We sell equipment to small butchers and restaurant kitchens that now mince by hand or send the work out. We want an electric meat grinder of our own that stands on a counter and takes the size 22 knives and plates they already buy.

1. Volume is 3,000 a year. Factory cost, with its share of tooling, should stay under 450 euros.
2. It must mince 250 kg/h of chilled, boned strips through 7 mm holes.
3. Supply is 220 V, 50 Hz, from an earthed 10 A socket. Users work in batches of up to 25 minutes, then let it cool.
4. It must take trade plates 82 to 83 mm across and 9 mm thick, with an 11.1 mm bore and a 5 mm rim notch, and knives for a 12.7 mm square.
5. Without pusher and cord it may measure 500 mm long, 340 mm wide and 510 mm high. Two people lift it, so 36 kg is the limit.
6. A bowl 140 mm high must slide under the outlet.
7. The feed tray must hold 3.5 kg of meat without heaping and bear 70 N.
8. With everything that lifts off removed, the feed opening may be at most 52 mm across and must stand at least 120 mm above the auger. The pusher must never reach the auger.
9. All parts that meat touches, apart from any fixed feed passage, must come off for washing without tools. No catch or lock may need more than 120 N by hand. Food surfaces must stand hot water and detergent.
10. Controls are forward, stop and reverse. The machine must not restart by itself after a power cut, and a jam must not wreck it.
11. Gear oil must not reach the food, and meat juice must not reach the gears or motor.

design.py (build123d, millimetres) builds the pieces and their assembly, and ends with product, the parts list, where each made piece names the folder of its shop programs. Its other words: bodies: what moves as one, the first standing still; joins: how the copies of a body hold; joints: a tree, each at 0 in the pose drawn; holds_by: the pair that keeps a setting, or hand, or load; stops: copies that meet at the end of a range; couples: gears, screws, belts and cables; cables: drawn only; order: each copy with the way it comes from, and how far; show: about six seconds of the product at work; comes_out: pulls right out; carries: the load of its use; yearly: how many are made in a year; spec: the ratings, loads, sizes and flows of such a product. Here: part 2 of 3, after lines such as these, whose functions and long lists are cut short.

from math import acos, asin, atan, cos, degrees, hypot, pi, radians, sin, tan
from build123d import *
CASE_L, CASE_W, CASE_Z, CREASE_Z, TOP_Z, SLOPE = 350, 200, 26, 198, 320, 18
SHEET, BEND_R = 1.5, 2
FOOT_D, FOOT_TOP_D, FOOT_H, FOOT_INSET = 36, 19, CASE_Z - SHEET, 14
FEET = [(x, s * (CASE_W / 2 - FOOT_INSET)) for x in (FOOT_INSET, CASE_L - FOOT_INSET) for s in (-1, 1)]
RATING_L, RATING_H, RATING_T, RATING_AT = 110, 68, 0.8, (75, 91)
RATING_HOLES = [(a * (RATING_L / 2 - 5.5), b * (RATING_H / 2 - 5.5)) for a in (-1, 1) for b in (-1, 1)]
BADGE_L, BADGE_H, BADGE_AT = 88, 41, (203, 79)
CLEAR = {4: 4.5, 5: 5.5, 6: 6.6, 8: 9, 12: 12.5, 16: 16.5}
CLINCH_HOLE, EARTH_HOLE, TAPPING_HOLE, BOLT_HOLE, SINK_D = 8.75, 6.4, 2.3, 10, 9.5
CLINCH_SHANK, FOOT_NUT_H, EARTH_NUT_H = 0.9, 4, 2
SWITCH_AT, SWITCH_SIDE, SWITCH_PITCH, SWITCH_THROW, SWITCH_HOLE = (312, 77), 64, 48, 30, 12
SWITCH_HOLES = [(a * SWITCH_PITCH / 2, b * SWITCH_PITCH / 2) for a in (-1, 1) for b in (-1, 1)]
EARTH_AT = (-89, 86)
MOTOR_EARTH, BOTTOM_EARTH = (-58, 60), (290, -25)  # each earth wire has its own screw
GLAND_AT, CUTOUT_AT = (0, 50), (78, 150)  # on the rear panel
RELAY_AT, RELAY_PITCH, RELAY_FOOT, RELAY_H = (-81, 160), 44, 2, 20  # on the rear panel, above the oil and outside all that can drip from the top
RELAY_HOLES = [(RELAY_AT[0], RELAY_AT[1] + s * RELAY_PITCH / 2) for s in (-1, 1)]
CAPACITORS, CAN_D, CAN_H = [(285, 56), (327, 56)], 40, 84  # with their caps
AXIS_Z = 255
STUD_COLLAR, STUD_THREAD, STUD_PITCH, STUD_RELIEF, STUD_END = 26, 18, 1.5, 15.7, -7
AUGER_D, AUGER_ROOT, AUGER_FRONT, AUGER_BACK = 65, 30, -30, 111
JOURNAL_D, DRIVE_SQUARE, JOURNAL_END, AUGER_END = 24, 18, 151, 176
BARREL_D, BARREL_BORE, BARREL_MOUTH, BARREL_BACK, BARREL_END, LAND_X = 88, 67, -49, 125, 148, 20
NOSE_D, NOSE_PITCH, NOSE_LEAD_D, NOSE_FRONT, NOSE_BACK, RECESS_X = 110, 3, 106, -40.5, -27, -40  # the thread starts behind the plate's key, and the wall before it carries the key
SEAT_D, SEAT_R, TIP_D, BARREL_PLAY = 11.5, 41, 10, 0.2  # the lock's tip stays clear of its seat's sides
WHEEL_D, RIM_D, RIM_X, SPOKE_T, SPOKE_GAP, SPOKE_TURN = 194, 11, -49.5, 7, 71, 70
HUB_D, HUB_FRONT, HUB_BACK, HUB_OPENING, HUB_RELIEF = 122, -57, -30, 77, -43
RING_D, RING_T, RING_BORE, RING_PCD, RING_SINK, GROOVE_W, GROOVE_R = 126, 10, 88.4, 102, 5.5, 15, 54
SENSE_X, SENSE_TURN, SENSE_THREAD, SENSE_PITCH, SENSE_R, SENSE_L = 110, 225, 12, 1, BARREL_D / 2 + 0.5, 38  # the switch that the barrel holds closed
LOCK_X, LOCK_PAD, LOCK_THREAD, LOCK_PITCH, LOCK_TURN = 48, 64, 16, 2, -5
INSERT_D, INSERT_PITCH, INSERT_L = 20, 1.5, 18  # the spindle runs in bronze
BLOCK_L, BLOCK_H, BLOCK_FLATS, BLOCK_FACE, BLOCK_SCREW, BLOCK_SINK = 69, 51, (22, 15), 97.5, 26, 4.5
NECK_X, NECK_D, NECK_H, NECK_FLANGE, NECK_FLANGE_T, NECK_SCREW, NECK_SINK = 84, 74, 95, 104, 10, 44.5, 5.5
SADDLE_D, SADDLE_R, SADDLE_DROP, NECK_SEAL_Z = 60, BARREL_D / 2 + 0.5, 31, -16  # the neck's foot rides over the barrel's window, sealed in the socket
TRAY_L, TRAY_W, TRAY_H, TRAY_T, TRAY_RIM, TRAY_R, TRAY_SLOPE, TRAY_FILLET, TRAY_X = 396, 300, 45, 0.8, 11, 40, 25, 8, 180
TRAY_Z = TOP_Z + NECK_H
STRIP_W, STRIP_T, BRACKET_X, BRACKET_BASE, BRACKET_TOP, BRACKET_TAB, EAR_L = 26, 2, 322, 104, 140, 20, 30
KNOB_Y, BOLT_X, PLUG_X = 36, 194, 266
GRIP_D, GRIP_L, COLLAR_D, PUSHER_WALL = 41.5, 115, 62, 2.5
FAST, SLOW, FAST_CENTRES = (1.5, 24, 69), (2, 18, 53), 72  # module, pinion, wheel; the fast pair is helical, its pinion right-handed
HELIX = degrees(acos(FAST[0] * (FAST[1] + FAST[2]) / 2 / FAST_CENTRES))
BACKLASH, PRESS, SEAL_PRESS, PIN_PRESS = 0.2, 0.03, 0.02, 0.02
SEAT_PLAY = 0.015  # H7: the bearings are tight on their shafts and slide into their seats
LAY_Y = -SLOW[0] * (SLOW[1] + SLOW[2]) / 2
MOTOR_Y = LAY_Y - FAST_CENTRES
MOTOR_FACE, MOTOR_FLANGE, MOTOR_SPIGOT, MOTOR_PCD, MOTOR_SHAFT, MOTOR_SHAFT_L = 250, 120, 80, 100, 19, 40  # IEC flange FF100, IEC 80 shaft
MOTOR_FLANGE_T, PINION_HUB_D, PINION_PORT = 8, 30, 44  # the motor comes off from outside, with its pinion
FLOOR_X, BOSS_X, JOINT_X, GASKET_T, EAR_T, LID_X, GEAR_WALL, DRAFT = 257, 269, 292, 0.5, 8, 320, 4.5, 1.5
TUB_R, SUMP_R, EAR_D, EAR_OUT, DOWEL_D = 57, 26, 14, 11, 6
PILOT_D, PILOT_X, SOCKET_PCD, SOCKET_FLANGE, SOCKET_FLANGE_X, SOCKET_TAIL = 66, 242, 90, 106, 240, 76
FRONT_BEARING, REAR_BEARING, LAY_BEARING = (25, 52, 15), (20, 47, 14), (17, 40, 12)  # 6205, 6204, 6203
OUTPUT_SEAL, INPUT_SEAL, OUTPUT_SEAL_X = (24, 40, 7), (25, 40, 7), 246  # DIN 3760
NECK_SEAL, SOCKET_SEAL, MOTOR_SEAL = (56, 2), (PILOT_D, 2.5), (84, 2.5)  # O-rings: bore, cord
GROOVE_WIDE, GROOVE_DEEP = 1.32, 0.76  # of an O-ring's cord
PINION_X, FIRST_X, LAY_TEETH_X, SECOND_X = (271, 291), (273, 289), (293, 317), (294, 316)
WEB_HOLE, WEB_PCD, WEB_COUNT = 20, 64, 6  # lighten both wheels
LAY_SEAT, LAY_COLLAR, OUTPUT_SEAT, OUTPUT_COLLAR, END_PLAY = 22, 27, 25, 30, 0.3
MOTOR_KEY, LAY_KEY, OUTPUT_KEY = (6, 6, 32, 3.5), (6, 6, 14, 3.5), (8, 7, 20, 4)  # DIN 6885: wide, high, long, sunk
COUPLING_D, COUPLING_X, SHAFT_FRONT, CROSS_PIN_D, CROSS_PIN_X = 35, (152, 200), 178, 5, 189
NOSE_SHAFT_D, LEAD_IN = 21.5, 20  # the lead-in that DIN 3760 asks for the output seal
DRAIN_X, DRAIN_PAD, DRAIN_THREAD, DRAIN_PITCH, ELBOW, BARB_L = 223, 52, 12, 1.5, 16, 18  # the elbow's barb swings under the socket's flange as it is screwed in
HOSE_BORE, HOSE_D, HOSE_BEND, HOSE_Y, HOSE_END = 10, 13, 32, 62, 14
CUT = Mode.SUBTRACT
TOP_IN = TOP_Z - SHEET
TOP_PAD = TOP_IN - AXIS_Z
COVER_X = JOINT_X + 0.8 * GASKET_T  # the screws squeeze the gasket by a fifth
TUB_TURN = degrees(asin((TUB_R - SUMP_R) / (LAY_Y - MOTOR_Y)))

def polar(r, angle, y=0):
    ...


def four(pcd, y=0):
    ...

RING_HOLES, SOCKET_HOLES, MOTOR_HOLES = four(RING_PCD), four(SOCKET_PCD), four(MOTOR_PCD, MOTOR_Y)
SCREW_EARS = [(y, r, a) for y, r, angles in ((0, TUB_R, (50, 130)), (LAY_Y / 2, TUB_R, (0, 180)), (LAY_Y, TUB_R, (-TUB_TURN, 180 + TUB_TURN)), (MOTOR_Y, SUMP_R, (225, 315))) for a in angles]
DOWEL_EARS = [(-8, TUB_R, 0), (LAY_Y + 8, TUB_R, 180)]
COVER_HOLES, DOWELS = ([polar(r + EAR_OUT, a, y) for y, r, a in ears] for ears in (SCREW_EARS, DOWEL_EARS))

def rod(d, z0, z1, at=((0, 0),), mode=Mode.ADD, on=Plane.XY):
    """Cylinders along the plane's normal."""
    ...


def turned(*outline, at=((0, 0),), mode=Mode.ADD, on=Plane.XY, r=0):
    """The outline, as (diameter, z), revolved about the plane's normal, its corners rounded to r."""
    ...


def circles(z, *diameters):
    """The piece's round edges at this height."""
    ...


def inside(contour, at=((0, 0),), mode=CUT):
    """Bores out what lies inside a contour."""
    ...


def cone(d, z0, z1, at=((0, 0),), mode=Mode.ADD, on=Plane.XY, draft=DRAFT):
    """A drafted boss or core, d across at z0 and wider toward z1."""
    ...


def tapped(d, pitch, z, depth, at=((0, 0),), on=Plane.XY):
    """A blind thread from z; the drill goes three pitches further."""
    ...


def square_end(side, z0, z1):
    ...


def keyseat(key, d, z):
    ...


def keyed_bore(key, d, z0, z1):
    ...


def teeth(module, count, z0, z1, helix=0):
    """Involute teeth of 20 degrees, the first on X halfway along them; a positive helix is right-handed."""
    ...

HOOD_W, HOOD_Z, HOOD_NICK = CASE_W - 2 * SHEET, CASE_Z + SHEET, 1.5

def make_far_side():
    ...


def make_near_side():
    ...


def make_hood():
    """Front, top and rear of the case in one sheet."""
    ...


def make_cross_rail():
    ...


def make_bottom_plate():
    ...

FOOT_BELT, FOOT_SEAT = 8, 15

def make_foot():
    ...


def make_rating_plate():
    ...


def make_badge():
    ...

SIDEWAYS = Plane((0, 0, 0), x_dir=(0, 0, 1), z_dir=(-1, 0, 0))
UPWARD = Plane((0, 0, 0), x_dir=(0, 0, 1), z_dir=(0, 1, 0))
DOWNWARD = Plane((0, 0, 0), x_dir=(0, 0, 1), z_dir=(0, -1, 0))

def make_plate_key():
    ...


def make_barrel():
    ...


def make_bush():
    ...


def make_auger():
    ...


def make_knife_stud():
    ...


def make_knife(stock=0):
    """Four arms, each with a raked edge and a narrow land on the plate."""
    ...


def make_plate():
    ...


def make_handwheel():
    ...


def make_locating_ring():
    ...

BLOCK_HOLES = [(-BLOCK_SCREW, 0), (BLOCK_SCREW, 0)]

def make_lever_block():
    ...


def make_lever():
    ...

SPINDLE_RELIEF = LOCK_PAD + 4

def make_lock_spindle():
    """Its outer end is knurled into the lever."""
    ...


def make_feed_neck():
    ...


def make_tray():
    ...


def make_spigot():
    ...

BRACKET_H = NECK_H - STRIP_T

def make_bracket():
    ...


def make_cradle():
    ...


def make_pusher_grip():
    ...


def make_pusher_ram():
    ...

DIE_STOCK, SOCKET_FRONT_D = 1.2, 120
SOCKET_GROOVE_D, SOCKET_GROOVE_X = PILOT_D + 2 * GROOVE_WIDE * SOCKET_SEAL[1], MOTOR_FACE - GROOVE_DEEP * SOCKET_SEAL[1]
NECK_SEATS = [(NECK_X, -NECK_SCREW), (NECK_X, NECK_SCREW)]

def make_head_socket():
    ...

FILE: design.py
def tub_outline(grow):
    """The room round the gears at the joint, grown outward."""
    big, small = TUB_R + grow, SUMP_R + grow
    with BuildSketch(mode=Mode.PRIVATE) as outline:
        with BuildLine():
            ThreePointArc((big, 0), (0, big), (-big, 0))
            ThreePointArc(polar(small, -TUB_TURN, MOTOR_Y), (0, MOTOR_Y - small), polar(small, 180 + TUB_TURN, MOTOR_Y))
            for start, end in ((0, -TUB_TURN), (180, 180 + TUB_TURN)):
                Line(polar(big, start), polar(big, start, LAY_Y))
                ThreePointArc(*[polar(big, a, LAY_Y) for a in (start, (start + end) / 2, end)])
                Line(polar(big, end, LAY_Y), polar(small, end, MOTOR_Y))
        make_face()
    return outline.face()

def tub(grow0, z0, grow1, z1, round_end=0):
    """A drafted body between two outlines, its edge at z1 rounded."""
    body = Solid.make_loft([tub_outline(g).outer_wire().moved(Pos(Z=z)) for g, z in ((grow0, z0), (grow1, z1))], ruled=True)
    return body.fillet(round_end, body.edges().filter_by_position(Axis.Z, z1, z1)) if round_end else body


def ears():
    with BuildSketch(mode=Mode.PRIVATE) as lugs:
        for y, r, a in SCREW_EARS + DOWEL_EARS:
            with Locations(polar(r + EAR_OUT / 2, a, y)):
                SlotCenterToCenter(EAR_OUT, EAR_D, rotation=a)
    return lugs.sketch


def seat(at, d, mouth, floor):
    inside([(d + 1, mouth), (d, mouth + (0.5 if floor > mouth else -0.5)), (d, floor)], [at])


CASE_SEATS = [((0, 0), FRONT_BEARING[1] + SEAT_PLAY, BOSS_X, BOSS_X - FRONT_BEARING[2]), ((0, 0), OUTPUT_SEAL[1] - SEAL_PRESS, BOSS_X - FRONT_BEARING[2], OUTPUT_SEAL_X),
              ((0, LAY_Y), LAY_BEARING[1] + SEAT_PLAY, BOSS_X, FLOOR_X)]
MOTOR_GROOVE, MOTOR_GROOVE_DEEP = (MOTOR_SEAL[0], MOTOR_SEAL[0] + 2 * GROOVE_WIDE * MOTOR_SEAL[1]), GROOVE_DEEP * MOTOR_SEAL[1]
MOTOR_BOSS_WAYS = (-TUB_TURN, 180 + TUB_TURN, 45, 135)  # each boss runs into the nearest wall
PLUG_THREAD, PLUG_PITCH = 16, 1.5


def gear_case_casting():
    s, rim, back = DIE_STOCK, JOINT_X + DIE_STOCK, MOTOR_FACE - DIE_STOCK
    with BuildPart() as case:
        add(tub(GEAR_WALL, rim, GEAR_WALL + 1, back))
        extrude(Pos(Z=rim) * ears(), back - rim, taper=-DRAFT)
        cone(MOTOR_FLANGE, FLOOR_X, back, [(0, MOTOR_Y)])
        with BuildSketch(Plane.XY.offset(back)), Locations((0, TOP_PAD + s - 4)):
            RectangleRounded(32, 10, 2)
        extrude(amount=PLUG_X + 15 - back, taper=1)
        add(tub(0, rim, -1, FLOOR_X, 2), mode=CUT)
        cone(PILOT_D + 2 * s, PILOT_X, back)
        fillet(circles(back, PILOT_D + 2 * s), 1.5)
        for d, at in ((FRONT_BEARING[1] + 10, [(0, 0)]), (LAY_BEARING[1] + 10, [(0, LAY_Y)]), (EAR_D - 1, SOCKET_HOLES)):
            cone(d, BOSS_X, FLOOR_X, at, draft=2)
            fillet(circles(FLOOR_X, d + 1), 1.5)
        with BuildSketch(Plane.XY.offset(BOSS_X)):
            for at, way in zip(MOTOR_HOLES, MOTOR_BOSS_WAYS):
                with Locations(Vector(at) + polar(3.5, way)):
                    SlotCenterToCenter(7, EAR_D - 1, rotation=way)
        extrude(amount=FLOOR_X - 1 - BOSS_X, taper=-2)
        cone(FRONT_BEARING[1] - 2 * s, BOSS_X - FRONT_BEARING[2] + s, BOSS_X, mode=CUT)
        cone(OUTPUT_SEAL[1] - 2 * s, OUTPUT_SEAL_X + s, BOSS_X, mode=CUT)
        cone(OUTPUT_SEAL[0] + 5, PILOT_X, BOSS_X, mode=CUT)
        cone(LAY_BEARING[1] - 2 * s, FLOOR_X + s, BOSS_X, [(0, LAY_Y)], CUT)
        cone(LAY_BEARING[1] - 9, FLOOR_X - 1.5, BOSS_X, [(0, LAY_Y)], CUT)
        cone(PINION_PORT, back, FLOOR_X + 1, [(0, MOTOR_Y)], CUT)
    return case.part


def dowel_holes(z, way):
    turned((0, z), (DOWEL_D - PIN_PRESS, z), (DOWEL_D - PIN_PRESS, z + 8 * way), (DOWEL_D - 0.2, z + 8 * way), (DOWEL_D - 0.2, z + 10 * way), (0, z + 11.7 * way), at=DOWELS, mode=CUT)


def make_gear_case():
    with BuildPart() as case:
        add(gear_case_casting())
        rod(500, JOINT_X, JOINT_X + 5, mode=CUT)
        turned((PILOT_D - 0.05, PILOT_X - 1), (500, PILOT_X - 1), (500, MOTOR_FACE), (PILOT_D - 0.05, MOTOR_FACE), mode=CUT)
        rod(100, TOP_PAD, TOP_PAD + 5, [(PLUG_X, 0)], CUT, UPWARD)
        rod(PLUG_THREAD, TUB_R - 5, TOP_PAD, [(PLUG_X, 0)], CUT, UPWARD)
        rod(MOTOR_SPIGOT, MOTOR_FACE, MOTOR_FACE + 3.5, [(0, MOTOR_Y)], CUT)
        for at, d, mouth, floor in CASE_SEATS:
            seat(at, d, mouth, floor)
        turned(*[(d, MOTOR_FACE) for d in MOTOR_GROOVE], *[(d, MOTOR_FACE + MOTOR_GROOVE_DEEP) for d in MOTOR_GROOVE[::-1]], at=[(0, MOTOR_Y)], mode=CUT)
        tapped(6, 1, MOTOR_FACE, 13.5, SOCKET_HOLES + MOTOR_HOLES)
        tapped(6, 1, JOINT_X, -14, COVER_HOLES)
        dowel_holes(JOINT_X, -1)
    return case.part


COVER_SEATS = [((0, 0), REAR_BEARING), ((0, LAY_Y), LAY_BEARING)]


def gear_cover_casting():
    s, rim = DIE_STOCK, COVER_X - DIE_STOCK
    with BuildPart() as cover:
        add(tub(GEAR_WALL, rim, GEAR_WALL - 1, LID_X + GEAR_WALL, 4))
        extrude(Pos(Z=rim) * ears(), COVER_X + EAR_T - rim, taper=DRAFT)
        for at, (_, d, width) in COVER_SEATS:
            cone(d + 9, LID_X + width + 2 + GEAR_WALL, LID_X, [at], draft=2)
            fillet(circles(LID_X + GEAR_WALL, d + 10) + circles(LID_X + width + 2 + GEAR_WALL, d + 9), 3)
        add(tub(0, rim, -0.8, LID_X, 2), mode=CUT)
        for at, (_, d, width) in COVER_SEATS:
            cone(d - 2 * s, LID_X + width - s, LID_X, [at], CUT)
            cone(d - 9, LID_X + width + 2, LID_X, [at], CUT)
            fillet(circles(LID_X + width + 2, d - 9) + circles(LID_X + width - s, d - 2 * s), 1.5)
    return cover.part


def make_gear_cover():
    with BuildPart() as cover:
        add(gear_cover_casting())
        rod(500, COVER_X - 5, COVER_X, mode=CUT)
        for at, (_, d, width) in COVER_SEATS:
            seat(at, d + SEAT_PLAY, LID_X, LID_X + width + END_PLAY)
        rod(CLEAR[6], COVER_X, COVER_X + EAR_T, COVER_HOLES, CUT)
        rod(DOWEL_D + 0.02, COVER_X, COVER_X + EAR_T, DOWELS, CUT)
    return cover.part


def make_gasket():
    with BuildPart() as gasket:
        with BuildSketch():
            add(tub_outline(GEAR_WALL))
            add(ears())
            with Locations(*COVER_HOLES, *DOWELS):
                Circle(CLEAR[6] / 2, mode=CUT)
            add(tub_outline(0), mode=CUT)
        extrude(amount=GASKET_T)
    return gasket.part


# Gears and shafts

WEB_HOLES = [polar(WEB_PCD / 2, 360 * (k + 0.5) / WEB_COUNT) for k in range(WEB_COUNT)]
PINION_BORE = MOTOR_SHAFT + 0.02
PINION_HUB = [(PINION_HUB_D - 2, MOTOR_FACE), (PINION_HUB_D, MOTOR_FACE + 1), (PINION_HUB_D, PINION_X[0])]


def make_motor_pinion():
    with BuildPart() as pinion:
        teeth(*FAST[:2], *PINION_X, HELIX)
        turned((0, MOTOR_FACE), *PINION_HUB, (0, PINION_X[0]))
        keyed_bore(MOTOR_KEY, PINION_BORE, MOTOR_FACE, PINION_X[1])
    return pinion.part


def make_first_wheel():
    with BuildPart() as wheel:
        teeth(FAST[0], FAST[2], *FIRST_X, -HELIX)
        keyed_bore(LAY_KEY, LAY_SEAT, *FIRST_X)
        rod(WEB_HOLE, *FIRST_X, WEB_HOLES, CUT)
    return wheel.part


def make_output_wheel():
    with BuildPart() as wheel:
        teeth(SLOW[0], SLOW[2], *SECOND_X)
        keyed_bore(OUTPUT_KEY, OUTPUT_SEAT, *SECOND_X)
        rod(WEB_HOLE, *SECOND_X, WEB_HOLES, CUT)
    return wheel.part


def steps(z, *lands):
    """A shaft's contour from its end at z: (diameter, up to z) for each land, each with a chamfer."""
    contour, way = [], 1 if lands[0][1] > z else -1
    for d, end in lands:
        contour += [(d - 1, z), (d, z + way * 0.5), (d, end)]
        z = end
    return contour


LAY_END, OUTPUT_END = LID_X + LAY_BEARING[2], LID_X + REAR_BEARING[2]
LAY_FRONT = [(LAY_BEARING[0] + 0.01, BOSS_X), (LAY_SEAT + PRESS, FIRST_X[1]), (LAY_COLLAR, LAY_TEETH_X[0])]
LAY_REAR = [(LAY_BEARING[0] + 0.01, LID_X), (LAY_SEAT, LAY_TEETH_X[1])]
FRONT_JOURNAL, FRONT_X = FRONT_BEARING[0] + 0.01, BOSS_X - FRONT_BEARING[2]
OUTPUT_REAR = [(REAR_BEARING[0] + 0.01, LID_X), (OUTPUT_SEAT + PRESS, SECOND_X[0]), (OUTPUT_COLLAR, BOSS_X + 2)]


def make_pinion_shaft():
    with BuildPart() as shaft:
        turned((0, FLOOR_X), *steps(FLOOR_X, *LAY_FRONT), *steps(LAY_END, *LAY_REAR)[::-1], (0, LAY_END))
        teeth(*SLOW[:2], *LAY_TEETH_X)
        keyseat(LAY_KEY, LAY_SEAT, sum(FIRST_X) / 2)
    return shaft.part

def output_front(stock=0):
    """Nose, lead-in, seal land and bearing seat; the land is the smaller, so that the bearing passes clear of it."""
    land, journal = OUTPUT_SEAL[0] + stock, FRONT_JOURNAL + stock
    return [*steps(SHAFT_FRONT, (NOSE_SHAFT_D, COUPLING_X[1])), (land, COUPLING_X[1] + (land - NOSE_SHAFT_D) / 2 / tan(radians(LEAD_IN))), (land, FRONT_X - 1 + stock / 2),
            (journal, FRONT_X + stock / 2), (journal, BOSS_X), *steps(BOSS_X, (OUTPUT_COLLAR, BOSS_X + 1))]


def make_output_shaft():
    with BuildPart() as shaft:
        turned((0, SHAFT_FRONT), *output_front(), *steps(OUTPUT_END, *OUTPUT_REAR)[::-1], (0, OUTPUT_END))
        turned((0, SHAFT_FRONT), (3.5, SHAFT_FRONT), (0, SHAFT_FRONT + 3), mode=CUT)
        square_end(DRIVE_SQUARE, SHAFT_FRONT, COUPLING_X[1])
        keyseat(OUTPUT_KEY, OUTPUT_SEAT, sum(SECOND_X) / 2)
        rod(CROSS_PIN_D + 0.2, -COUPLING_D, COUPLING_D, [(CROSS_PIN_X, 0)], CUT, SIDEWAYS)
    return shaft.part


COUPLING_SQUARE = DRIVE_SQUARE + 0.1
COUPLING_MOUTH = [(JOURNAL_D + 1, COUPLING_X[0]), (DRIVE_SQUARE, COUPLING_X[0] + 2)]


def make_coupling():
    front, back = COUPLING_X
    with BuildPart() as coupling:
        turned((0, front), (COUPLING_D - 2, front), (COUPLING_D, front + 1), (COUPLING_D, back - 1), (COUPLING_D - 2, back), (0, back))
        inside([*COUPLING_MOUTH, (DRIVE_SQUARE, back)])
        with Locations((0, 0, (front + back) / 2)):
            Box(COUPLING_SQUARE, COUPLING_SQUARE, back - front, mode=CUT)
        rod(CROSS_PIN_D, -COUPLING_D, COUPLING_D, [(CROSS_PIN_X, 0)], CUT, SIDEWAYS)
    return coupling.part


# Bought parts, to catalogue sizes

def hexagon(flats, z0, z1):
    with BuildSketch(Plane.XY.offset(z0), mode=Mode.PRIVATE) as head:
        RegularPolygon(flats / 2, 6, major_radius=False)
    extrude(head.sketch, z1 - z0)


def cross_recess(size, top, depth):
    with Locations((0, 0, top)), PolarLocations(0, 2, angular_range=180):
        Box(size, size / 4, 2 * depth, mode=CUT)


def make_cap_screw(d, length):
    head = {5: 8.5, 6: 10}[d]
    with BuildPart() as screw:
        turned((0, -length), (d - 1, -length), (d, 0.5 - length), (d, 0), (head, 0), (head, d - 0.5), (head - 1, d), (0, d))
        with BuildSketch(Plane.XY.offset(d)):
            RegularPolygon((d - 1) / 2, 6, major_radius=False)
        extrude(amount=-d / 2, mode=CUT)
    return screw.part


def make_pan_screw(d, length, head, high):
    with BuildPart() as screw:
        turned((0, -length), (d * 0.7, -length), (d, 0.6 - length), (d, 0), (head, 0), (head, high * 0.45), (head * 0.6, high), (0, high))
        cross_recess(head / 2, high, high * 0.6)
    return screw.part

def make_sunk_screw(d, length):
    with BuildPart() as screw:
        turned((0, -length), (d, -length), (d, -0.62 * d), (2.24 * d, 0), (0, 0))
    return screw.part


def make_hex_bolt(d, length, flats, high):
    with BuildPart() as bolt:
        hexagon(flats, 0, high)
        turned((0, 0), (flats + 3, 0), (flats + 3, high - 1), (flats - 0.2, high), (0, high), mode=Mode.INTERSECT)
        rod(d, -length, 0)
    return bolt.part


def make_nut(d, flats, high, dome=0):
    with BuildPart() as nut:
        hexagon(flats, 0, high)
        if dome:
            rod(flats - 0.5, 0, dome)
            fillet(nut.edges().sort_by(Axis.Z)[-1], flats / 2 - 0.5)
        rod(d, 0, dome * 0.6 or high, mode=CUT)
    return nut.part


def make_lock_nut(d, flats, high, top):
    with BuildPart() as nut:
        add(make_nut(d, flats, high))
        turned((d, high), (0.94 * flats, high), (0.8 * flats, top), (d, top))
    return nut.part


def make_ring(bore, outer, width):
    with BuildPart() as ring:
        rod(outer, 0, width)
        rod(bore, 0, width, mode=CUT)
    return ring.part


def make_o_ring(bore, cord):
    with BuildPart() as ring:
        Torus((bore + cord) / 2, cord / 2)
    return ring.part


def make_bearing(size):
    bore, outer, width = size
    race = bore + 0.32 * (outer - bore)
    return make_ring(bore, race, width), make_ring(race + 0.1, outer, width)


def make_lip_seal(bore, outer, width):
    with BuildPart() as seal:
        turned((outer, 0), (outer, width), (outer - 3, width), (outer - 3, 1.5), (bore + 4, 1.5), (bore + 3, width - 1), (bore, width - 2), (bore, width - 3), (bore + 2, 0))
    return seal.part


def make_pin(d, length):
    with BuildPart() as pin:
        rod(d, 0, length)
        chamfer(pin.edges().filter_by(GeomType.CIRCLE), d / 10)
    return pin.part


def make_key(key):
    with BuildPart() as bar:
        with BuildSketch(Plane.YZ):
            SlotOverall(key[2], key[0], rotation=90)
        extrude(amount=key[1])
    return bar.part


def make_clinch_nut(d, hole, body, high, cap=0):
    with BuildPart() as nut:
        turned((0, -CLINCH_SHANK), (hole - 0.02, -CLINCH_SHANK), (hole - 0.02, 0), (body, 0), (body, high + cap), (0, high + cap))
        rod(d, -CLINCH_SHANK, high, mode=CUT)
    return nut.part


def make_barrel_switch():
    """Its plunger is drawn as the barrel holds it, pressed in."""
    tip = BARREL_D / 2 - 0.05 - SENSE_R
    with BuildPart() as switch:
        turned((0, tip), (2, tip), (5, 0), (SENSE_THREAD, 0), (SENSE_THREAD, SENSE_L), (0, SENSE_L))
    return switch.part


def make_drain_elbow():
    """Its thread points up from z = 0, its barb along Y."""
    with BuildPart() as elbow:
        Box(ELBOW, ELBOW, ELBOW, align=(Align.CENTER, Align.CENTER, Align.MAX))
        rod(DRAIN_THREAD, 0, 10)
        rod(HOSE_BORE + 0.5, 0, -ELBOW / 2 - BARB_L, [(0, -ELBOW / 2)], on=Plane.XZ)
        rod(8, -ELBOW / 2 - 4.5, 10, mode=CUT)
        rod(7.5, 0, -ELBOW / 2 - BARB_L, [(0, -ELBOW / 2)], CUT, Plane.XZ)
    return elbow.part


HOSE_Z = AXIS_Z - DRAIN_PAD - ELBOW / 2


def make_drain_hose():
    with BuildPart() as hose:
        with BuildLine(Plane.YZ):
            FilletPolyline((ELBOW / 2, HOSE_Z), (HOSE_Y, HOSE_Z), (HOSE_Y, HOSE_END), radius=HOSE_BEND)
        with BuildSketch(Plane((0, ELBOW / 2, HOSE_Z), z_dir=(0, 1, 0))):
            Circle(HOSE_D / 2)
            Circle(HOSE_BORE / 2, mode=CUT)
        sweep()
    return hose.part


def make_thumb_screw():
    with BuildPart() as knob:
        turned((0, -10), (6, -10), (6, 0), (12, 0), (12, 3.5), (20, 4), (20, 10), (16, 11.5), (0, 12))
        rod(1.6, 3, 12, [polar(10.3, 20 * k) for k in range(18)], CUT)
    return knob.part


def make_oil_plug():
    with BuildPart() as plug:
        hexagon(22, 2, 12)
        turned((0, 0), (26, 0), (26, 10.5), (21.5, 12), (0, 12), mode=Mode.INTERSECT)
        rod(28, 0, 2)
        rod(PLUG_THREAD, -10, 0)
        rod(16, 4, 12, mode=CUT)
    return plug.part


MOTOR_D, MOTOR_L, MOTOR_NECK_D, MOTOR_NECK_L = 150, 238, 72, 36  # a build-in motor, ordered to these sizes: no feet and no terminal box
OUTLET_TURN, OUTLET_X, OUTLET_R, OUTLET_W = 135, -65, 82, 36  # where its leads come out
INPUT_SEAL_X = -1 - INPUT_SEAL[2]


def make_motor():
    """Frame with fins, fan cowl and flange; the face lies at z = 0. What passes the seal drips from a hole before it reaches the bearing."""
    with BuildPart() as motor:
        turned((0, -MOTOR_L), (MOTOR_D - 24, -MOTOR_L), (MOTOR_D, 12 - MOTOR_L), (MOTOR_D, 70 - MOTOR_L), (MOTOR_D - 22, 70 - MOTOR_L), (MOTOR_D - 22, -MOTOR_NECK_L),
               (MOTOR_NECK_D, -MOTOR_NECK_L), (MOTOR_NECK_D, -MOTOR_FLANGE_T), (MOTOR_FLANGE, -MOTOR_FLANGE_T), (MOTOR_FLANGE, 0), (MOTOR_SPIGOT - 0.02, 0), (MOTOR_SPIGOT - 0.02, 3), (0, 3))
        with Locations((0, 0, -104)), PolarLocations(MOTOR_D / 2 - 8, 24):
            Box(12, 3, 130)
        with Locations((0, 0, OUTLET_X)), PolarLocations(OUTLET_R - 15, 1, OUTLET_TURN):
            Box(30, OUTLET_W, 50)
        inside([(50, 3), (50, -1), (INPUT_SEAL[1] - SEAL_PRESS, -1), (INPUT_SEAL[1] - SEAL_PRESS, INPUT_SEAL_X), (35, INPUT_SEAL_X), (35, INPUT_SEAL_X - 6), (25.2, INPUT_SEAL_X - 6), (25.2, -30)])
        rod(4, 0, MOTOR_NECK_D, [(INPUT_SEAL_X - 3, 0)], CUT, DOWNWARD)
        rod(CLEAR[6], -MOTOR_FLANGE_T, 0, four(MOTOR_PCD), CUT)
    return motor.part


def make_motor_shaft():
    with BuildPart() as shaft:
        rod(INPUT_SEAL[0], -30, 0)
        rod(MOTOR_SHAFT, 0, MOTOR_SHAFT_L)
        keyseat(MOTOR_KEY, MOTOR_SHAFT, MOTOR_SHAFT_L / 2)
        rod(6, MOTOR_SHAFT_L - 16, MOTOR_SHAFT_L, mode=CUT)
    return shaft.part


def make_capacitor():
    """The cap covers its tabs; the leads enter by the grommet on top."""
    with BuildPart() as can:
        turned((0, -12), (8, -12), (8, 0), (CAN_D - 1.5, 0), (CAN_D - 1.5, CAN_H - 22), (CAN_D, CAN_H - 22), (CAN_D, CAN_H - 6), (CAN_D - 4, CAN_H - 4), (12, CAN_H - 4), (12, CAN_H), (0, CAN_H))
    return can.part


RELAY_TABS = [(10, 7), (10, -7), (-10, -7), (-10, 7)]  # contact in and out, coil's two ends


def make_relay():
    with BuildPart() as relay:
        with BuildSketch():
            SlotCenterToCenter(RELAY_PITCH, 10)
        extrude(amount=RELAY_FOOT)
        Box(32, 27.5, RELAY_H, align=(Align.CENTER, Align.CENTER, Align.MIN))
        with Locations(*[(*at, RELAY_H) for at in RELAY_TABS]):
            Box(1, 6.3, 16)
        rod(CLEAR[4], 0, RELAY_FOOT, [(-RELAY_PITCH / 2, 0), (RELAY_PITCH / 2, 0)], CUT)
    return relay.part


SWITCH_DEEP, FRAME_T, TERMINAL_R = 44, 7, 25
LIVE_IN, ZERO_IN, NEUTRAL_IN, WINDINGS = (180, 38), (215, 38), (270, 38), [(115, 12 + 7 * k) for k in range(4)]  # terminals: angle, depth


def make_switch():
    """The body behind the wall, whose outer face is z = 0."""
    with BuildPart() as switch:
        with Locations((0, 0, -SHEET - 3)):
            Box(SWITCH_PITCH + 8, SWITCH_PITCH + 8, 6)
        rod(46, -SWITCH_DEEP, -SHEET)
        for angle, deep in (LIVE_IN, ZERO_IN, NEUTRAL_IN, *WINDINGS):
            with Locations((0, 0, -deep)), PolarLocations(TERMINAL_R - 1, 1, angle):
                Box(6, 6, 5)
        rod(4, -SHEET - 6, 0, SWITCH_HOLES, CUT)
        rod(9.2, -20, 0, mode=CUT)
    return switch.part


def make_switch_shaft():
    with BuildPart() as shaft:
        rod(9, -20, 18)
        square_end(6, FRAME_T + 0.5, 18)
        rod(3, 8, 18, mode=CUT)
    return shaft.part


def make_switch_frame():
    with BuildPart() as frame:
        with BuildSketch():
            RectangleRounded(SWITCH_SIDE, SWITCH_SIDE, 5)
        extrude(amount=FRAME_T)
        fillet(frame.edges().group_by(Axis.Z)[-1], 1.2)
        with BuildSketch(Plane.XY.offset(FRAME_T)):
            RectangleRounded(SWITCH_SIDE - 5, SWITCH_SIDE - 5, 3)
        extrude(amount=-1, mode=CUT)
        turned((0, 0), (CLEAR[4], 0), (CLEAR[4], FRAME_T - 3.23), (8.96, FRAME_T - 1), (0, FRAME_T - 1), at=SWITCH_HOLES, mode=CUT)
        rod(SWITCH_HOLE, 0, FRAME_T, mode=CUT)
    return frame.part


def make_switch_dial():
    with BuildPart() as dial:
        with BuildSketch():
            RectangleRounded(SWITCH_SIDE - 5.2, SWITCH_SIDE - 5.2, 3)
            Circle(SWITCH_HOLE / 2, mode=CUT)
        extrude(amount=0.8)
        rod(2.4, 0.5, 0.8, [polar(22, 90 + k * SWITCH_THROW) for k in (-1, 0, 1)], CUT)
    return dial.part


def make_switch_knob():
    with BuildPart() as knob:
        with BuildSketch() as blade:
            Polygon((-2, 21), (-8, 5), (-6.5, -30), (6.5, -30), (8, 5), (2, 21), align=None)
            fillet(blade.vertices(), 2)
        extrude(amount=26, taper=2)
        chamfer_top = [(22, 14), (22, 27), (12, 27)]
        with BuildSketch(Plane.YZ):
            Polygon(*chamfer_top, align=None)
        extrude(amount=10, both=True, mode=CUT)
        turned((0, 0), (34, 0), (33, 5), (29, 7), (0, 7))
        Box(6.05, 6.05, 21, mode=CUT)
        rod(3.4, 0, 26, mode=CUT)
        rod(6, 19, 26, mode=CUT)
    return knob.part


def make_cutout():
    with BuildPart() as cutout:
        with Locations((0, 0, -SHEET - 15)):
            Box(16, 30, 30)
        with Locations((0, -8, -SHEET - 30), (0, 8, -SHEET - 30)):
            Box(6.3, 1, 16)
        rod(12, -SHEET, 8)
        rod(7, 8, 13)
    return cutout.part


def make_gland():
    with BuildPart() as gland:
        hexagon(19, 0, 3.5)
        turned((0, -8), (16, -8), (16, 0), (15.2, 0), (15.2, 5.5), (21.2, 5.5), (21.2, 19), (15.2, 25), (0, 25))
        rod(8, -8, 25, mode=CUT)
    return gland.part


def make_lug():
    with BuildPart() as lug:
        rod(10, 0, 0.8)
        with Locations((0, -10, 0.4)):
            Box(5, 14, 0.8)
        rod(5.3, 0, 0.8, mode=CUT)
    return lug.part


def make_mains_plug():
    with BuildPart() as plug:
        with BuildSketch():
            SlotOverall(36, 16)
        extrude(amount=-32)
        rod(4, 0, 19, [(-9.5, 0), (0, 0), (9.5, 0)])
    return plug.part


def place(point, way, x_dir=None):
    return Location(Plane(point, x_dir=x_dir, z_dir=way))


def line(x=0, y=0, z=0, turn=0):
    """A place on the drive line, y and z from the auger's axis."""
    return place((x, y, AXIS_Z + z), (1, 0, 0), (0, 1, 0)) * Rot(Z=turn)


def side(x, z, out=0):
    return place((x, -CASE_W / 2 - out, z), (0, -1, 0), (1, 0, 0))


def rear(at, out=0):
    return place((CASE_L + out, *at), (1, 0, 0), (0, 1, 0))


def meshed(turn, count, other):
    """The turn of the gear below, so that its teeth fall in the gaps."""
    return 90 + 180 / other + (-90 - turn) * count / other


FLIP = Rot(X=180)
LAY_TURN = meshed(0, SLOW[2], SLOW[1])
MOTOR_TURN = meshed(LAY_TURN, FAST[2], FAST[1])
PUSHER_Z = TRAY_Z + TRAY_T + PUSHER_WALL
PLUG_AT = (300, 128, 8)
RELAY_PLACE = rear(RELAY_AT, -SHEET) * FLIP * Rot(Z=90)
SENSE_PLACE = place((SENSE_X, *polar(SENSE_R, SENSE_TURN, AXIS_Z)), (0, *polar(1, SENSE_TURN)), (1, 0, 0))
LUG_Z = -SHEET - EARTH_NUT_H - 1.4
EARTHS = [rear(EARTH_AT), rear(MOTOR_EARTH), place((*BOTTOM_EARTH, FOOT_H), (0, 0, -1), (0, 1, 0))]

if __name__ == "__main__":
    lay, motor = line(z=LAY_Y, turn=LAY_TURN), line(z=MOTOR_Y, turn=MOTOR_TURN)
    lock, switch = side(LOCK_X, AXIS_Z, -CASE_W / 2), side(*SWITCH_AT)
    front_bearing, rear_bearing, lay_bearing = map(make_bearing, (FRONT_BEARING, REAR_BEARING, LAY_BEARING))
    m5, m6, clinch = make_cap_screw(5, 16), make_cap_screw(6, 20), make_clinch_nut(6, CLINCH_HOLE, 11, FOOT_NUT_H)
    foot, capacitor = make_foot(), make_capacitor()
    assembly = Compound(children=[
        Location() * make_hood(),  # Hood-1
        Pos(BOLT_X, 0, TOP_IN) * Rot(Z=90) * make_cross_rail(),  # Cross rail-1
        Location() * make_near_side(),  # Near side-1
        Pos(X=CASE_L) * Rot(Z=180) * make_far_side(),  # Far side-1
        Pos(Z=FOOT_H) * make_bottom_plate(),  # Bottom plate-1
        *[Pos(x, y, HOOD_Z) * clinch for x, y in FEET],  # Clinch nut
        *[Pos(BRACKET_X, y, TOP_IN) * FLIP * make_clinch_nut(6, CLINCH_HOLE, 11, 7.8, 1.8) for y in (-KNOB_Y, KNOB_Y)],  # Blind nut
        *[Pos(x, y) * foot for x, y in FEET],  # Foot
        *[Pos(x, y, FOOT_SEAT - 1.6) * make_ring(6.4, 12, 1.6) for x, y in FEET],  # Foot washer
        *[Pos(x, y, FOOT_SEAT - 1.6) * FLIP * m6 for x, y in FEET],  # Foot screw, thread lock
        side(*RATING_AT) * make_rating_plate(),  # Rating plate-1
        *[side(RATING_AT[0] + x, RATING_AT[1] + z, RATING_T) * make_pan_screw(2.9, 6.5, 5.5, 2.4) for x, z in RATING_HOLES],  # Plate screw
        side(*BADGE_AT) * make_badge(),  # Badge-1
        line() * make_gear_case(),  # Gear case-1
        line(JOINT_X) * make_gasket(),  # Gasket-1
        line() * make_gear_cover(),  # Gear cover-1
        *[line(JOINT_X - 8, *at) * make_pin(DOWEL_D, 16) for at in DOWELS],  # Dowel
        *[line(COVER_X + EAR_T, *at) * m6 for at in COVER_HOLES],  # Cover screw, thread lock
        line(MOTOR_FACE, z=MOTOR_Y) * make_motor(),  # Motor-1
        motor * Pos(Z=MOTOR_FACE) * make_motor_shaft(),  # Motor shaft-1
        *[line(MOTOR_FACE - MOTOR_FLANGE_T, *at) * FLIP * make_hex_bolt(6, 20, 10, 4) for at in MOTOR_HOLES],  # Motor screw, thread lock
        line(MOTOR_FACE + MOTOR_GROOVE_DEEP / 2, z=MOTOR_Y) * make_o_ring(*MOTOR_SEAL),  # Motor O-ring-1
        line(MOTOR_FACE + INPUT_SEAL_X, z=MOTOR_Y) * make_lip_seal(*INPUT_SEAL),  # Input seal-1
        line(OUTPUT_SEAL_X) * make_lip_seal(*OUTPUT_SEAL),  # Output seal-1
        motor * Pos(MOTOR_SHAFT / 2 - MOTOR_KEY[3], 0, MOTOR_FACE + MOTOR_SHAFT_L / 2) * make_key(MOTOR_KEY),  # Motor key-1
        motor * make_motor_pinion(),  # Motor pinion-1
        motor * Pos(Z=PINION_X[1]) * make_ring(6.6, 32, 5),  # End washer-1
        motor * Pos(Z=PINION_X[1] + 5) * m6,  # Pinion screw, thread lock-1
        lay * make_pinion_shaft(),  # Pinion shaft-1
        lay * Pos(LAY_SEAT / 2 - LAY_KEY[3], 0, sum(FIRST_X) / 2) * make_key(LAY_KEY),  # First key-1
        lay * make_first_wheel(),  # First wheel-1
        *[line(x, z=LAY_Y) * lay_bearing[0] for x in (FLOOR_X, LID_X)],  # Lay bearing inner
        *[line(x, z=LAY_Y) * lay_bearing[1] for x in (FLOOR_X, LID_X)],  # Lay bearing outer
        line() * make_output_shaft(),  # Output shaft-1
        line(sum(SECOND_X) / 2, OUTPUT_SEAT / 2 - OUTPUT_KEY[3]) * make_key(OUTPUT_KEY),  # Output key-1
        line() * make_output_wheel(),  # Output wheel-1
        line(FRONT_X) * front_bearing[0],  # Front bearing inner-1
        line(FRONT_X) * front_bearing[1],  # Front bearing outer-1
        line(LID_X) * rear_bearing[0],  # Rear bearing inner-1

        line(LID_X) * rear_bearing[1],  # Rear bearing outer-1
        line() * make_coupling(),  # Coupling-1
        place((CROSS_PIN_X, -16, AXIS_Z), (0, 1, 0)) * make_ring(3, CROSS_PIN_D + 0.05, 32),  # Cross pin-1
        line() * make_head_socket(),  # Head socket-1
        *[line(SOCKET_FLANGE_X, *at) * FLIP * m6 for at in SOCKET_HOLES],  # Socket screw, thread lock
        line((MOTOR_FACE + SOCKET_GROOVE_X) / 2) * make_o_ring(*SOCKET_SEAL),  # Socket O-ring-1
        lock * Pos(Z=LOCK_PAD - INSERT_L) * make_ring(LOCK_THREAD, INSERT_D, INSERT_L),  # Lock insert-1
        SENSE_PLACE * make_barrel_switch(),  # Barrel switch-1
        Pos(DRAIN_X, 0, AXIS_Z - DRAIN_PAD) * make_drain_elbow(),  # Drain elbow-1
        Pos(X=DRAIN_X) * make_drain_hose(),  # Drain hose-1
        place((DRAIN_X, ELBOW / 2 + 4, HOSE_Z), (0, 1, 0)) * make_ring(HOSE_D - 0.2, HOSE_D + 1.4, 8),  # Hose clip-1
        line() * make_locating_ring(),  # Locating ring-1
        *[line(RING_SINK - RING_T, *at) * FLIP * m5 for at in RING_HOLES],  # Ring screw, thread lock
        Pos(NECK_X, 0, TOP_Z) * make_feed_neck(),  # Feed neck-1
        Pos(NECK_X, 0, TOP_Z + NECK_SEAL_Z) * make_o_ring(*NECK_SEAL),  # Neck O-ring-1
        *[Pos(x, y, TOP_Z + NECK_FLANGE_T - NECK_SINK) * m5 for x, y in NECK_SEATS],  # Neck screw, thread lock
        Pos(BOLT_X, 0, TOP_Z) * make_ring(8.4, 16, 1.6),  # Top washer-1
        Pos(BOLT_X, 0, TOP_Z + 1.6) * make_hex_bolt(8, 20, 13, 5.3),  # Top bolt, thread lock-1
        Pos(PLUG_X, 0, TOP_Z) * make_oil_plug(),  # Oil plug-1
        lock * make_lever_block(),  # Lever block-1
        *[lock * Pos(x, y, BLOCK_FACE - BLOCK_SINK) * make_pan_screw(5, 40, 9.5, 3.7) for x, y in BLOCK_HOLES],  # Block screw
        lock * make_lock_spindle(),  # Lock spindle-1
        lock * Rot(Z=LOCK_TURN) * make_lever(),  # Lever-1
        line() * make_barrel(),  # Barrel-1
        line() * make_bush(),  # Bush-1
        line() * make_plate_key(),  # Plate key-1

        line(AUGER_BACK) * make_ring(25, 44, 4),  # Thrust washer-1
        line() * make_auger(),  # Auger-1
        line() * make_knife_stud(),  # Knife stud-1
        line() * make_knife(),  # Knife-1
        line() * make_plate(),  # Plate-1
        line(turn=SPOKE_TURN) * make_handwheel(),  # Handwheel-1
        Pos(BRACKET_X, 0, TOP_Z) * make_bracket(),  # Bracket-1
        Pos(BRACKET_X, 0, TOP_Z + BRACKET_H) * make_cradle(),  # Cradle-1
        *[Pos(BRACKET_X, y, TOP_Z + STRIP_T) * make_thumb_screw() for y in (-KNOB_Y, KNOB_Y)],  # Thumb screw
        Pos(TRAY_X, 0, TRAY_Z) * make_tray(),  # Tray-1
        Pos(NECK_X, 0, TRAY_Z) * make_spigot(),  # Spigot-1
        Pos(NECK_X, 0, PUSHER_Z) * make_pusher_grip(),  # Pusher grip-1
        Pos(NECK_X, 0, PUSHER_Z) * make_pusher_ram(),  # Pusher ram-1
        switch * make_switch(),  # Switch-1
        switch * make_switch_shaft(),  # Switch shaft-1
        switch * make_switch_frame(),  # Switch frame-1
        *[switch * Pos(x, y, FRAME_T - 1) * make_sunk_screw(4, 12) for x, y in SWITCH_HOLES],  # Switch screw
        switch * Pos(Z=FRAME_T - 1) * make_switch_dial(),  # Switch dial-1
        switch * Pos(Z=FRAME_T + 0.5) * make_switch_knob(),  # Switch knob-1
        switch * Pos(Z=FRAME_T + 19.5) * make_pan_screw(3, 16, 5.6, 2.4),  # Knob screw-1
        rear(CUTOUT_AT) * make_cutout(),  # Overload cutout-1
        rear(CUTOUT_AT) * make_nut(12, 18, 6),  # Cutout nut-1
        rear(GLAND_AT) * make_gland(),  # Cord gland-1
        rear(GLAND_AT, -SHEET - 8) * make_nut(16, 24, 8),  # Gland nut-1
        *[stud * Pos(Z=-SHEET) * FLIP * make_clinch_nut(5, EARTH_HOLE, 8.7, EARTH_NUT_H) for stud in EARTHS],  # Earth clinch nut
        *[stud * Pos(Z=LUG_Z + 0.8) * make_ring(5.3, 10, 0.6) for stud in EARTHS],  # Toothed washer
        *[stud * Pos(Z=LUG_Z) * make_lug() for stud in EARTHS],  # Earth lug
        *[stud * Pos(Z=LUG_Z) * FLIP * make_pan_screw(5, 10, 9.5, 3.7) for stud in EARTHS],  # Earth screw
        *[stud * make_nut(5, 8, 4, 10) for stud in EARTHS],  # Earth nut
        Pos(*CAPACITORS[0], CASE_Z) * capacitor,  # Start capacitor-1
        Pos(*CAPACITORS[1], CASE_Z) * capacitor,  # Run capacitor-1
        *[Pos(x, y, FOOT_H) * FLIP * make_lock_nut(8, 13, 6.8, 9.2) for x, y in CAPACITORS],  # Capacitor nut
        RELAY_PLACE * make_relay(),  # Relay-1
        *[rear(at) * make_pan_screw(4, 10, 8, 3.1) for at in RELAY_HOLES],  # Relay screw
        *[rear(at, -SHEET - RELAY_FOOT) * FLIP * make_lock_nut(4, 7, 3.2, 5) for at in RELAY_HOLES],  # Relay nut
        place(PLUG_AT, (-1, 0, 0), (0, 1, 0)) * make_mains_plug(),  # Mains plug-1
    ])


def made(name, material, finish, **more):
    return {name: {"folder": name.lower().replace(" ", "_"), "material": material, "finish": finish, **more}}


def bought(name, what, finish="stainless steel", **more):
    return {name: {"bought": what, "finish": finish, **more}}


def thread(male, d, pitch, start, end):
    return {"male": male, "d": d, "pitch": pitch, "from": list(start), "to": list(end)}


def axial(male, d, pitch, z0, z1):
    return thread(male, d, pitch, (0, 0, z0), (0, 0, z1))


def copies(name, count, first=1):
    return [f"{name}-{k}" for k in range(first, first + count)]


def put(names, way, travel=40):
    return {"put": [names] if isinstance(names, str) else names, "from": way, "travel": travel}


UP, DOWN, FRONT, BACK, NEAR, FAR = [0, 0, 1], [0, 0, -1], [-1, 0, 0], [1, 0, 0], [0, -1, 0], [0, 1, 0]
STAINLESS, GEAR_STEEL, CAST_ALLOY, GREEN = "stainless steel 304", "case-hardening steel 16MnCr5", "aluminium A356", "#12706e plastic"
MOTOR = "single-phase build-in induction motor 220 V 50 Hz 850 W 1400 rpm, S2 30 min, class F, 150 x 238, flange FF100, flying leads, fan cooled, with start switch and winding thermostat"
SWITCH = "reversing cam switch 2-0-1, 20 A 250 V, with detents and an auxiliary contact that closes at 0"

pieces = {
    **made("Hood", STAINLESS, "brushed stainless steel"), **made("Near side", STAINLESS, "brushed stainless steel"), **made("Far side", STAINLESS, "brushed stainless steel"),
    **made("Cross rail", STAINLESS, "stainless steel"), **made("Bottom plate", STAINLESS, "stainless steel"), **made("Foot", "rubber NBR", "black rubber"),
    **made("Rating plate", "aluminium 5052-H32", "aluminium"), **made("Badge", STAINLESS, "stainless steel"),
    **made("Gear case", CAST_ALLOY, "aluminium"), **made("Gear cover", CAST_ALLOY, "aluminium"), **made("Head socket", CAST_ALLOY, "aluminium", threads=[thread(False, INSERT_D, INSERT_PITCH, (-LOCK_PAD, 0, LOCK_X), (-BARREL_D / 2, 0, LOCK_X)),
        thread(False, DRAIN_THREAD, DRAIN_PITCH, (0, -DRAIN_PAD, DRAIN_X), (0, -PILOT_D / 2, DRAIN_X)),
        thread(False, SENSE_THREAD, SENSE_PITCH, (*polar(BARREL_D / 2 + 6.5, SENSE_TURN), SENSE_X), (*polar(BARREL_D / 2, SENSE_TURN), SENSE_X))]),
    **made("Gasket", "rubber NBR", "black rubber"),
    **made("Motor pinion", GEAR_STEEL, "steel"), **made("First wheel", GEAR_STEEL, "steel"), **made("Pinion shaft", GEAR_STEEL, "steel"), **made("Output wheel", GEAR_STEEL, "steel"),
    **made("Output shaft", "stainless steel 420", "stainless steel"), **made("Coupling", "stainless steel 420", "stainless steel"),
    **made("Locating ring", "aluminium 6061-T6", "aluminium"), **made("Feed neck", STAINLESS, "polished stainless steel"),
    **made("Lever block", "zinc", "chrome"), **made("Lever", "zinc", "chrome"), **made("Lock spindle", "stainless steel 303", "stainless steel", threads=[axial(True, LOCK_THREAD, LOCK_PITCH, SEAT_R + 5, SPINDLE_RELIEF)]),
    **made("Barrel", STAINLESS, "polished stainless steel", threads=[axial(True, NOSE_D, NOSE_PITCH, NOSE_FRONT, NOSE_BACK)]), **made("Bush", "phosphor bronze", "bronze"), **made("Auger", STAINLESS, "polished stainless steel", threads=[axial(False, STUD_THREAD, STUD_PITCH, AUGER_FRONT, STUD_END + 3)]),
    **made("Knife stud", "stainless steel 420", "stainless steel", threads=[axial(True, STUD_THREAD, STUD_PITCH, STUD_END, AUGER_FRONT + 4)]), **made("Knife", "stainless steel 420", "stainless steel"), **made("Plate", "stainless steel 420", "stainless steel"),
    **made("Plate key", STAINLESS, "polished stainless steel"),  # cold-drawn bar
    **made("Handwheel", STAINLESS, "polished stainless steel", threads=[axial(False, NOSE_D, NOSE_PITCH, HUB_BACK, HUB_RELIEF)]),
    **made("Bracket", STAINLESS, "brushed stainless steel"), **made("Cradle", STAINLESS, "brushed stainless steel"),
    **made("Tray", STAINLESS, "polished stainless steel"), **made("Spigot", STAINLESS, "polished stainless steel"),
    **made("Pusher grip", "PP", "white plastic"), **made("Pusher ram", "PP", "white plastic"),
    **bought("Clinch nut", "hardened self-clinching nut M6 for stainless sheet, type SP", material="stainless steel 420", threads=[axial(False, 6, 1, -CLINCH_SHANK, FOOT_NUT_H)]),
    **bought("Earth clinch nut", "hardened self-clinching nut M5 for stainless sheet, type SP", material="stainless steel 420", threads=[axial(False, 5, 0.8, -CLINCH_SHANK, EARTH_NUT_H)]),
    **bought("Blind nut", "blind self-clinching nut M6, closed end", material="stainless steel 420", threads=[axial(False, 6, 1, -CLINCH_SHANK, 7.8)]),  # lets no water in with the knobs out
    **bought("Foot washer", "ISO7089 M6"), **bought("Foot screw, thread lock", "ISO4762 M6x20"), **bought("Plate screw", "TAPPING 2.9x6.5"),
    **bought("Dowel", "ISO2338 6x16", "steel"), **bought("Cross pin", "slotted spring pin ISO 8752 5x32", material="stainless spring steel 301"),
    **bought("Cover screw, thread lock", "ISO4762 M6x20"), **bought("Socket screw, thread lock", "ISO4762 M6x20"),
    **bought("Motor screw, thread lock", "ISO4017 M6x20"), **bought("Pinion screw, thread lock", "ISO4762 M6x20"),
    **bought("End washer", "shaft end washer 6.6 x 32 x 5", "steel", material="steel C45"),
    **{f"{name} O-ring": {"bought": f"ORING {bore}x{cord}"} for name, (bore, cord) in (("Neck", NECK_SEAL), ("Socket", SOCKET_SEAL), ("Motor", MOTOR_SEAL))},  # food-grade NBR
    **bought("Lock insert", "solid thread insert M16 in M20x1.5, 18 long", "bronze", material="phosphor bronze",
             threads=[axial(True, INSERT_D, INSERT_PITCH, 0, INSERT_L), axial(False, LOCK_THREAD, LOCK_PITCH, 0, INSERT_L)]),
    **bought("Drain elbow", "elbow hose tail M12x1.5 for 10 mm hose", "white plastic", material="acetal (POM)", threads=[axial(True, DRAIN_THREAD, DRAIN_PITCH, 0, 10)]),
    **bought("Drain hose", "silicone hose 10 x 13, 220 long", "clear", material="silicone", tube=HOSE_D), **bought("Hose clip", "spring band hose clip 13", material="stainless spring steel 301"),
    **bought("Ring screw, thread lock", "ISO4762 M5x16"), **bought("Neck screw, thread lock", "ISO4762 M5x16"), **bought("Block screw", "ISO7045 M5x40"),
    **bought("Top washer", "ISO7089 M8"), **bought("Top bolt, thread lock", "ISO4017 M8x20"), **bought("Thrust washer", "NYLON M24", "white plastic"),
    **bought("Motor", MOTOR, "grey paint", grams=9000),
    **bought("Motor shaft", MOTOR, "steel", grams=200, threads=[thread(False, 6, 1, (0, 0, MOTOR_SHAFT_L), (0, 0, MOTOR_SHAFT_L - 16))]),
    **bought("Motor key", "parallel key DIN 6885 A 6x6x32", "steel", material="steel C45"), **bought("First key", "parallel key DIN 6885 A 6x6x14", "steel", material="steel C45"),
    **bought("Output key", "parallel key DIN 6885 A 8x7x20", "steel", material="steel C45"),
    **bought("Input seal", "shaft lip seal DIN 3760 A 25x40x7 NBR", "black rubber", material="rubber NBR"),
    **bought("Output seal", "shaft lip seal with dust lip DIN 3760 AS 24x40x7 NBR", "black rubber", material="rubber NBR"),
    **{f"{name} bearing {ring}": {"bought": f"BEARING {size}"} for name, size in (("Lay", 6203), ("Front", 6205), ("Rear", 6204)) for ring in ("inner", "outer")},
    **bought("Oil plug", "vented oil filler plug M16x1.5", "#a82420 plastic", material="PA6", threads=[thread(True, PLUG_THREAD, PLUG_PITCH, (0, 0, 0), (0, 0, -10))]),
    **bought("Thumb screw", "knurled knob screw M6x10", "black plastic", grams=7, threads=[thread(True, 6, 1, (0, 0, 0), (0, 0, -10))]),
    **bought("Switch", SWITCH, "black plastic", grams=140, threads=[thread(False, 4, 0.7, (*at, -SHEET), (*at, -SHEET - 6)) for at in SWITCH_HOLES]),
    **bought("Switch shaft", SWITCH, "steel", grams=12, threads=[thread(False, 3, 0.5, (0, 0, 18), (0, 0, 8))]),
    **bought("Switch frame", "cam switch front frame 64 x 64", GREEN, material="ABS"), **bought("Switch dial", "cam switch dial 2-0-1, self-adhesive", "#d8d8dc plastic", material="PC"),
    **bought("Switch knob", "cam switch pointer knob for a 6 mm square shaft", GREEN, material="ABS"),
    **bought("Switch screw", "ISO10642 M4x12"), **bought("Knob screw", "ISO7045 M3x16"),
    **bought("Overload cutout", "thermal overload circuit breaker 8 A 250 V, push to reset", "black plastic", grams=25, threads=[thread(True, 12, 1, (0, 0, -SHEET), (0, 0, 8))]),
    **bought("Cutout nut", "ISO4035 M12x1"), **bought("Cord gland", "GLAND M16", "black plastic"), **bought("Gland nut", "ISO4035 M16x1.5"),
    **bought("Toothed washer", "toothed lock washer DIN 6798 A 5.3", material=STAINLESS),
    **bought("Earth lug", "ring terminal M5 for the earth wire", "copper", material="copper"), **bought("Earth screw", "ISO7045 M5x10"),
    **bought("Earth nut", "DIN1587 M5", "blackened steel"),  # covers the screw's end and locks it; the earth holds without it
    **bought("Start capacitor", "motor start capacitor 100 uF 250 V with M8 stud and IP54 terminal cap", "black plastic", grams=110, threads=[thread(True, 8, 1.25, (0, 0, 0), (0, 0, -12))]),
    **bought("Run capacitor", "motor run capacitor 25 uF 450 V with M8 stud and IP54 terminal cap", "white plastic", grams=110, threads=[thread(True, 8, 1.25, (0, 0, 0), (0, 0, -12))]),
    **bought("Relay", "power relay 30 A 1.5 kW, coil 220 V, flange mount, wired as a no-volt release", "black plastic", grams=35),
    **bought("Barrel switch", "sealed plunger switch M12x1, 38 long, IP67, 250 V 1 A, closed while pressed, round plunger for approach from the side, two leads", grams=25,
             threads=[axial(True, SENSE_THREAD, SENSE_PITCH, 0, 30)]),
    **bought("Relay screw", "ISO7045 M4x10"), **bought("Relay nut", "ISO10511 M4"),
    **bought("Capacitor nut", "ISO7040 M8"), **bought("Mains plug", "earthed mains plug 10 A 250 V, moulded on its cord", "black plastic", grams=40),
}

LOCK_OUT = 360 * 9
RING_OFF = 360 * 5


def bearing(name, k=1):
    return [f"{name} bearing inner-{k}", f"{name} bearing outer-{k}"]


def from_below(name, at):
    """Up through the open bottom of the case, and on to the rear panel."""
    return {"put": [name], "path": [[-20, 0, 0], [0, 20 - at[0], 0], [0, 0, -CREASE_Z]]}
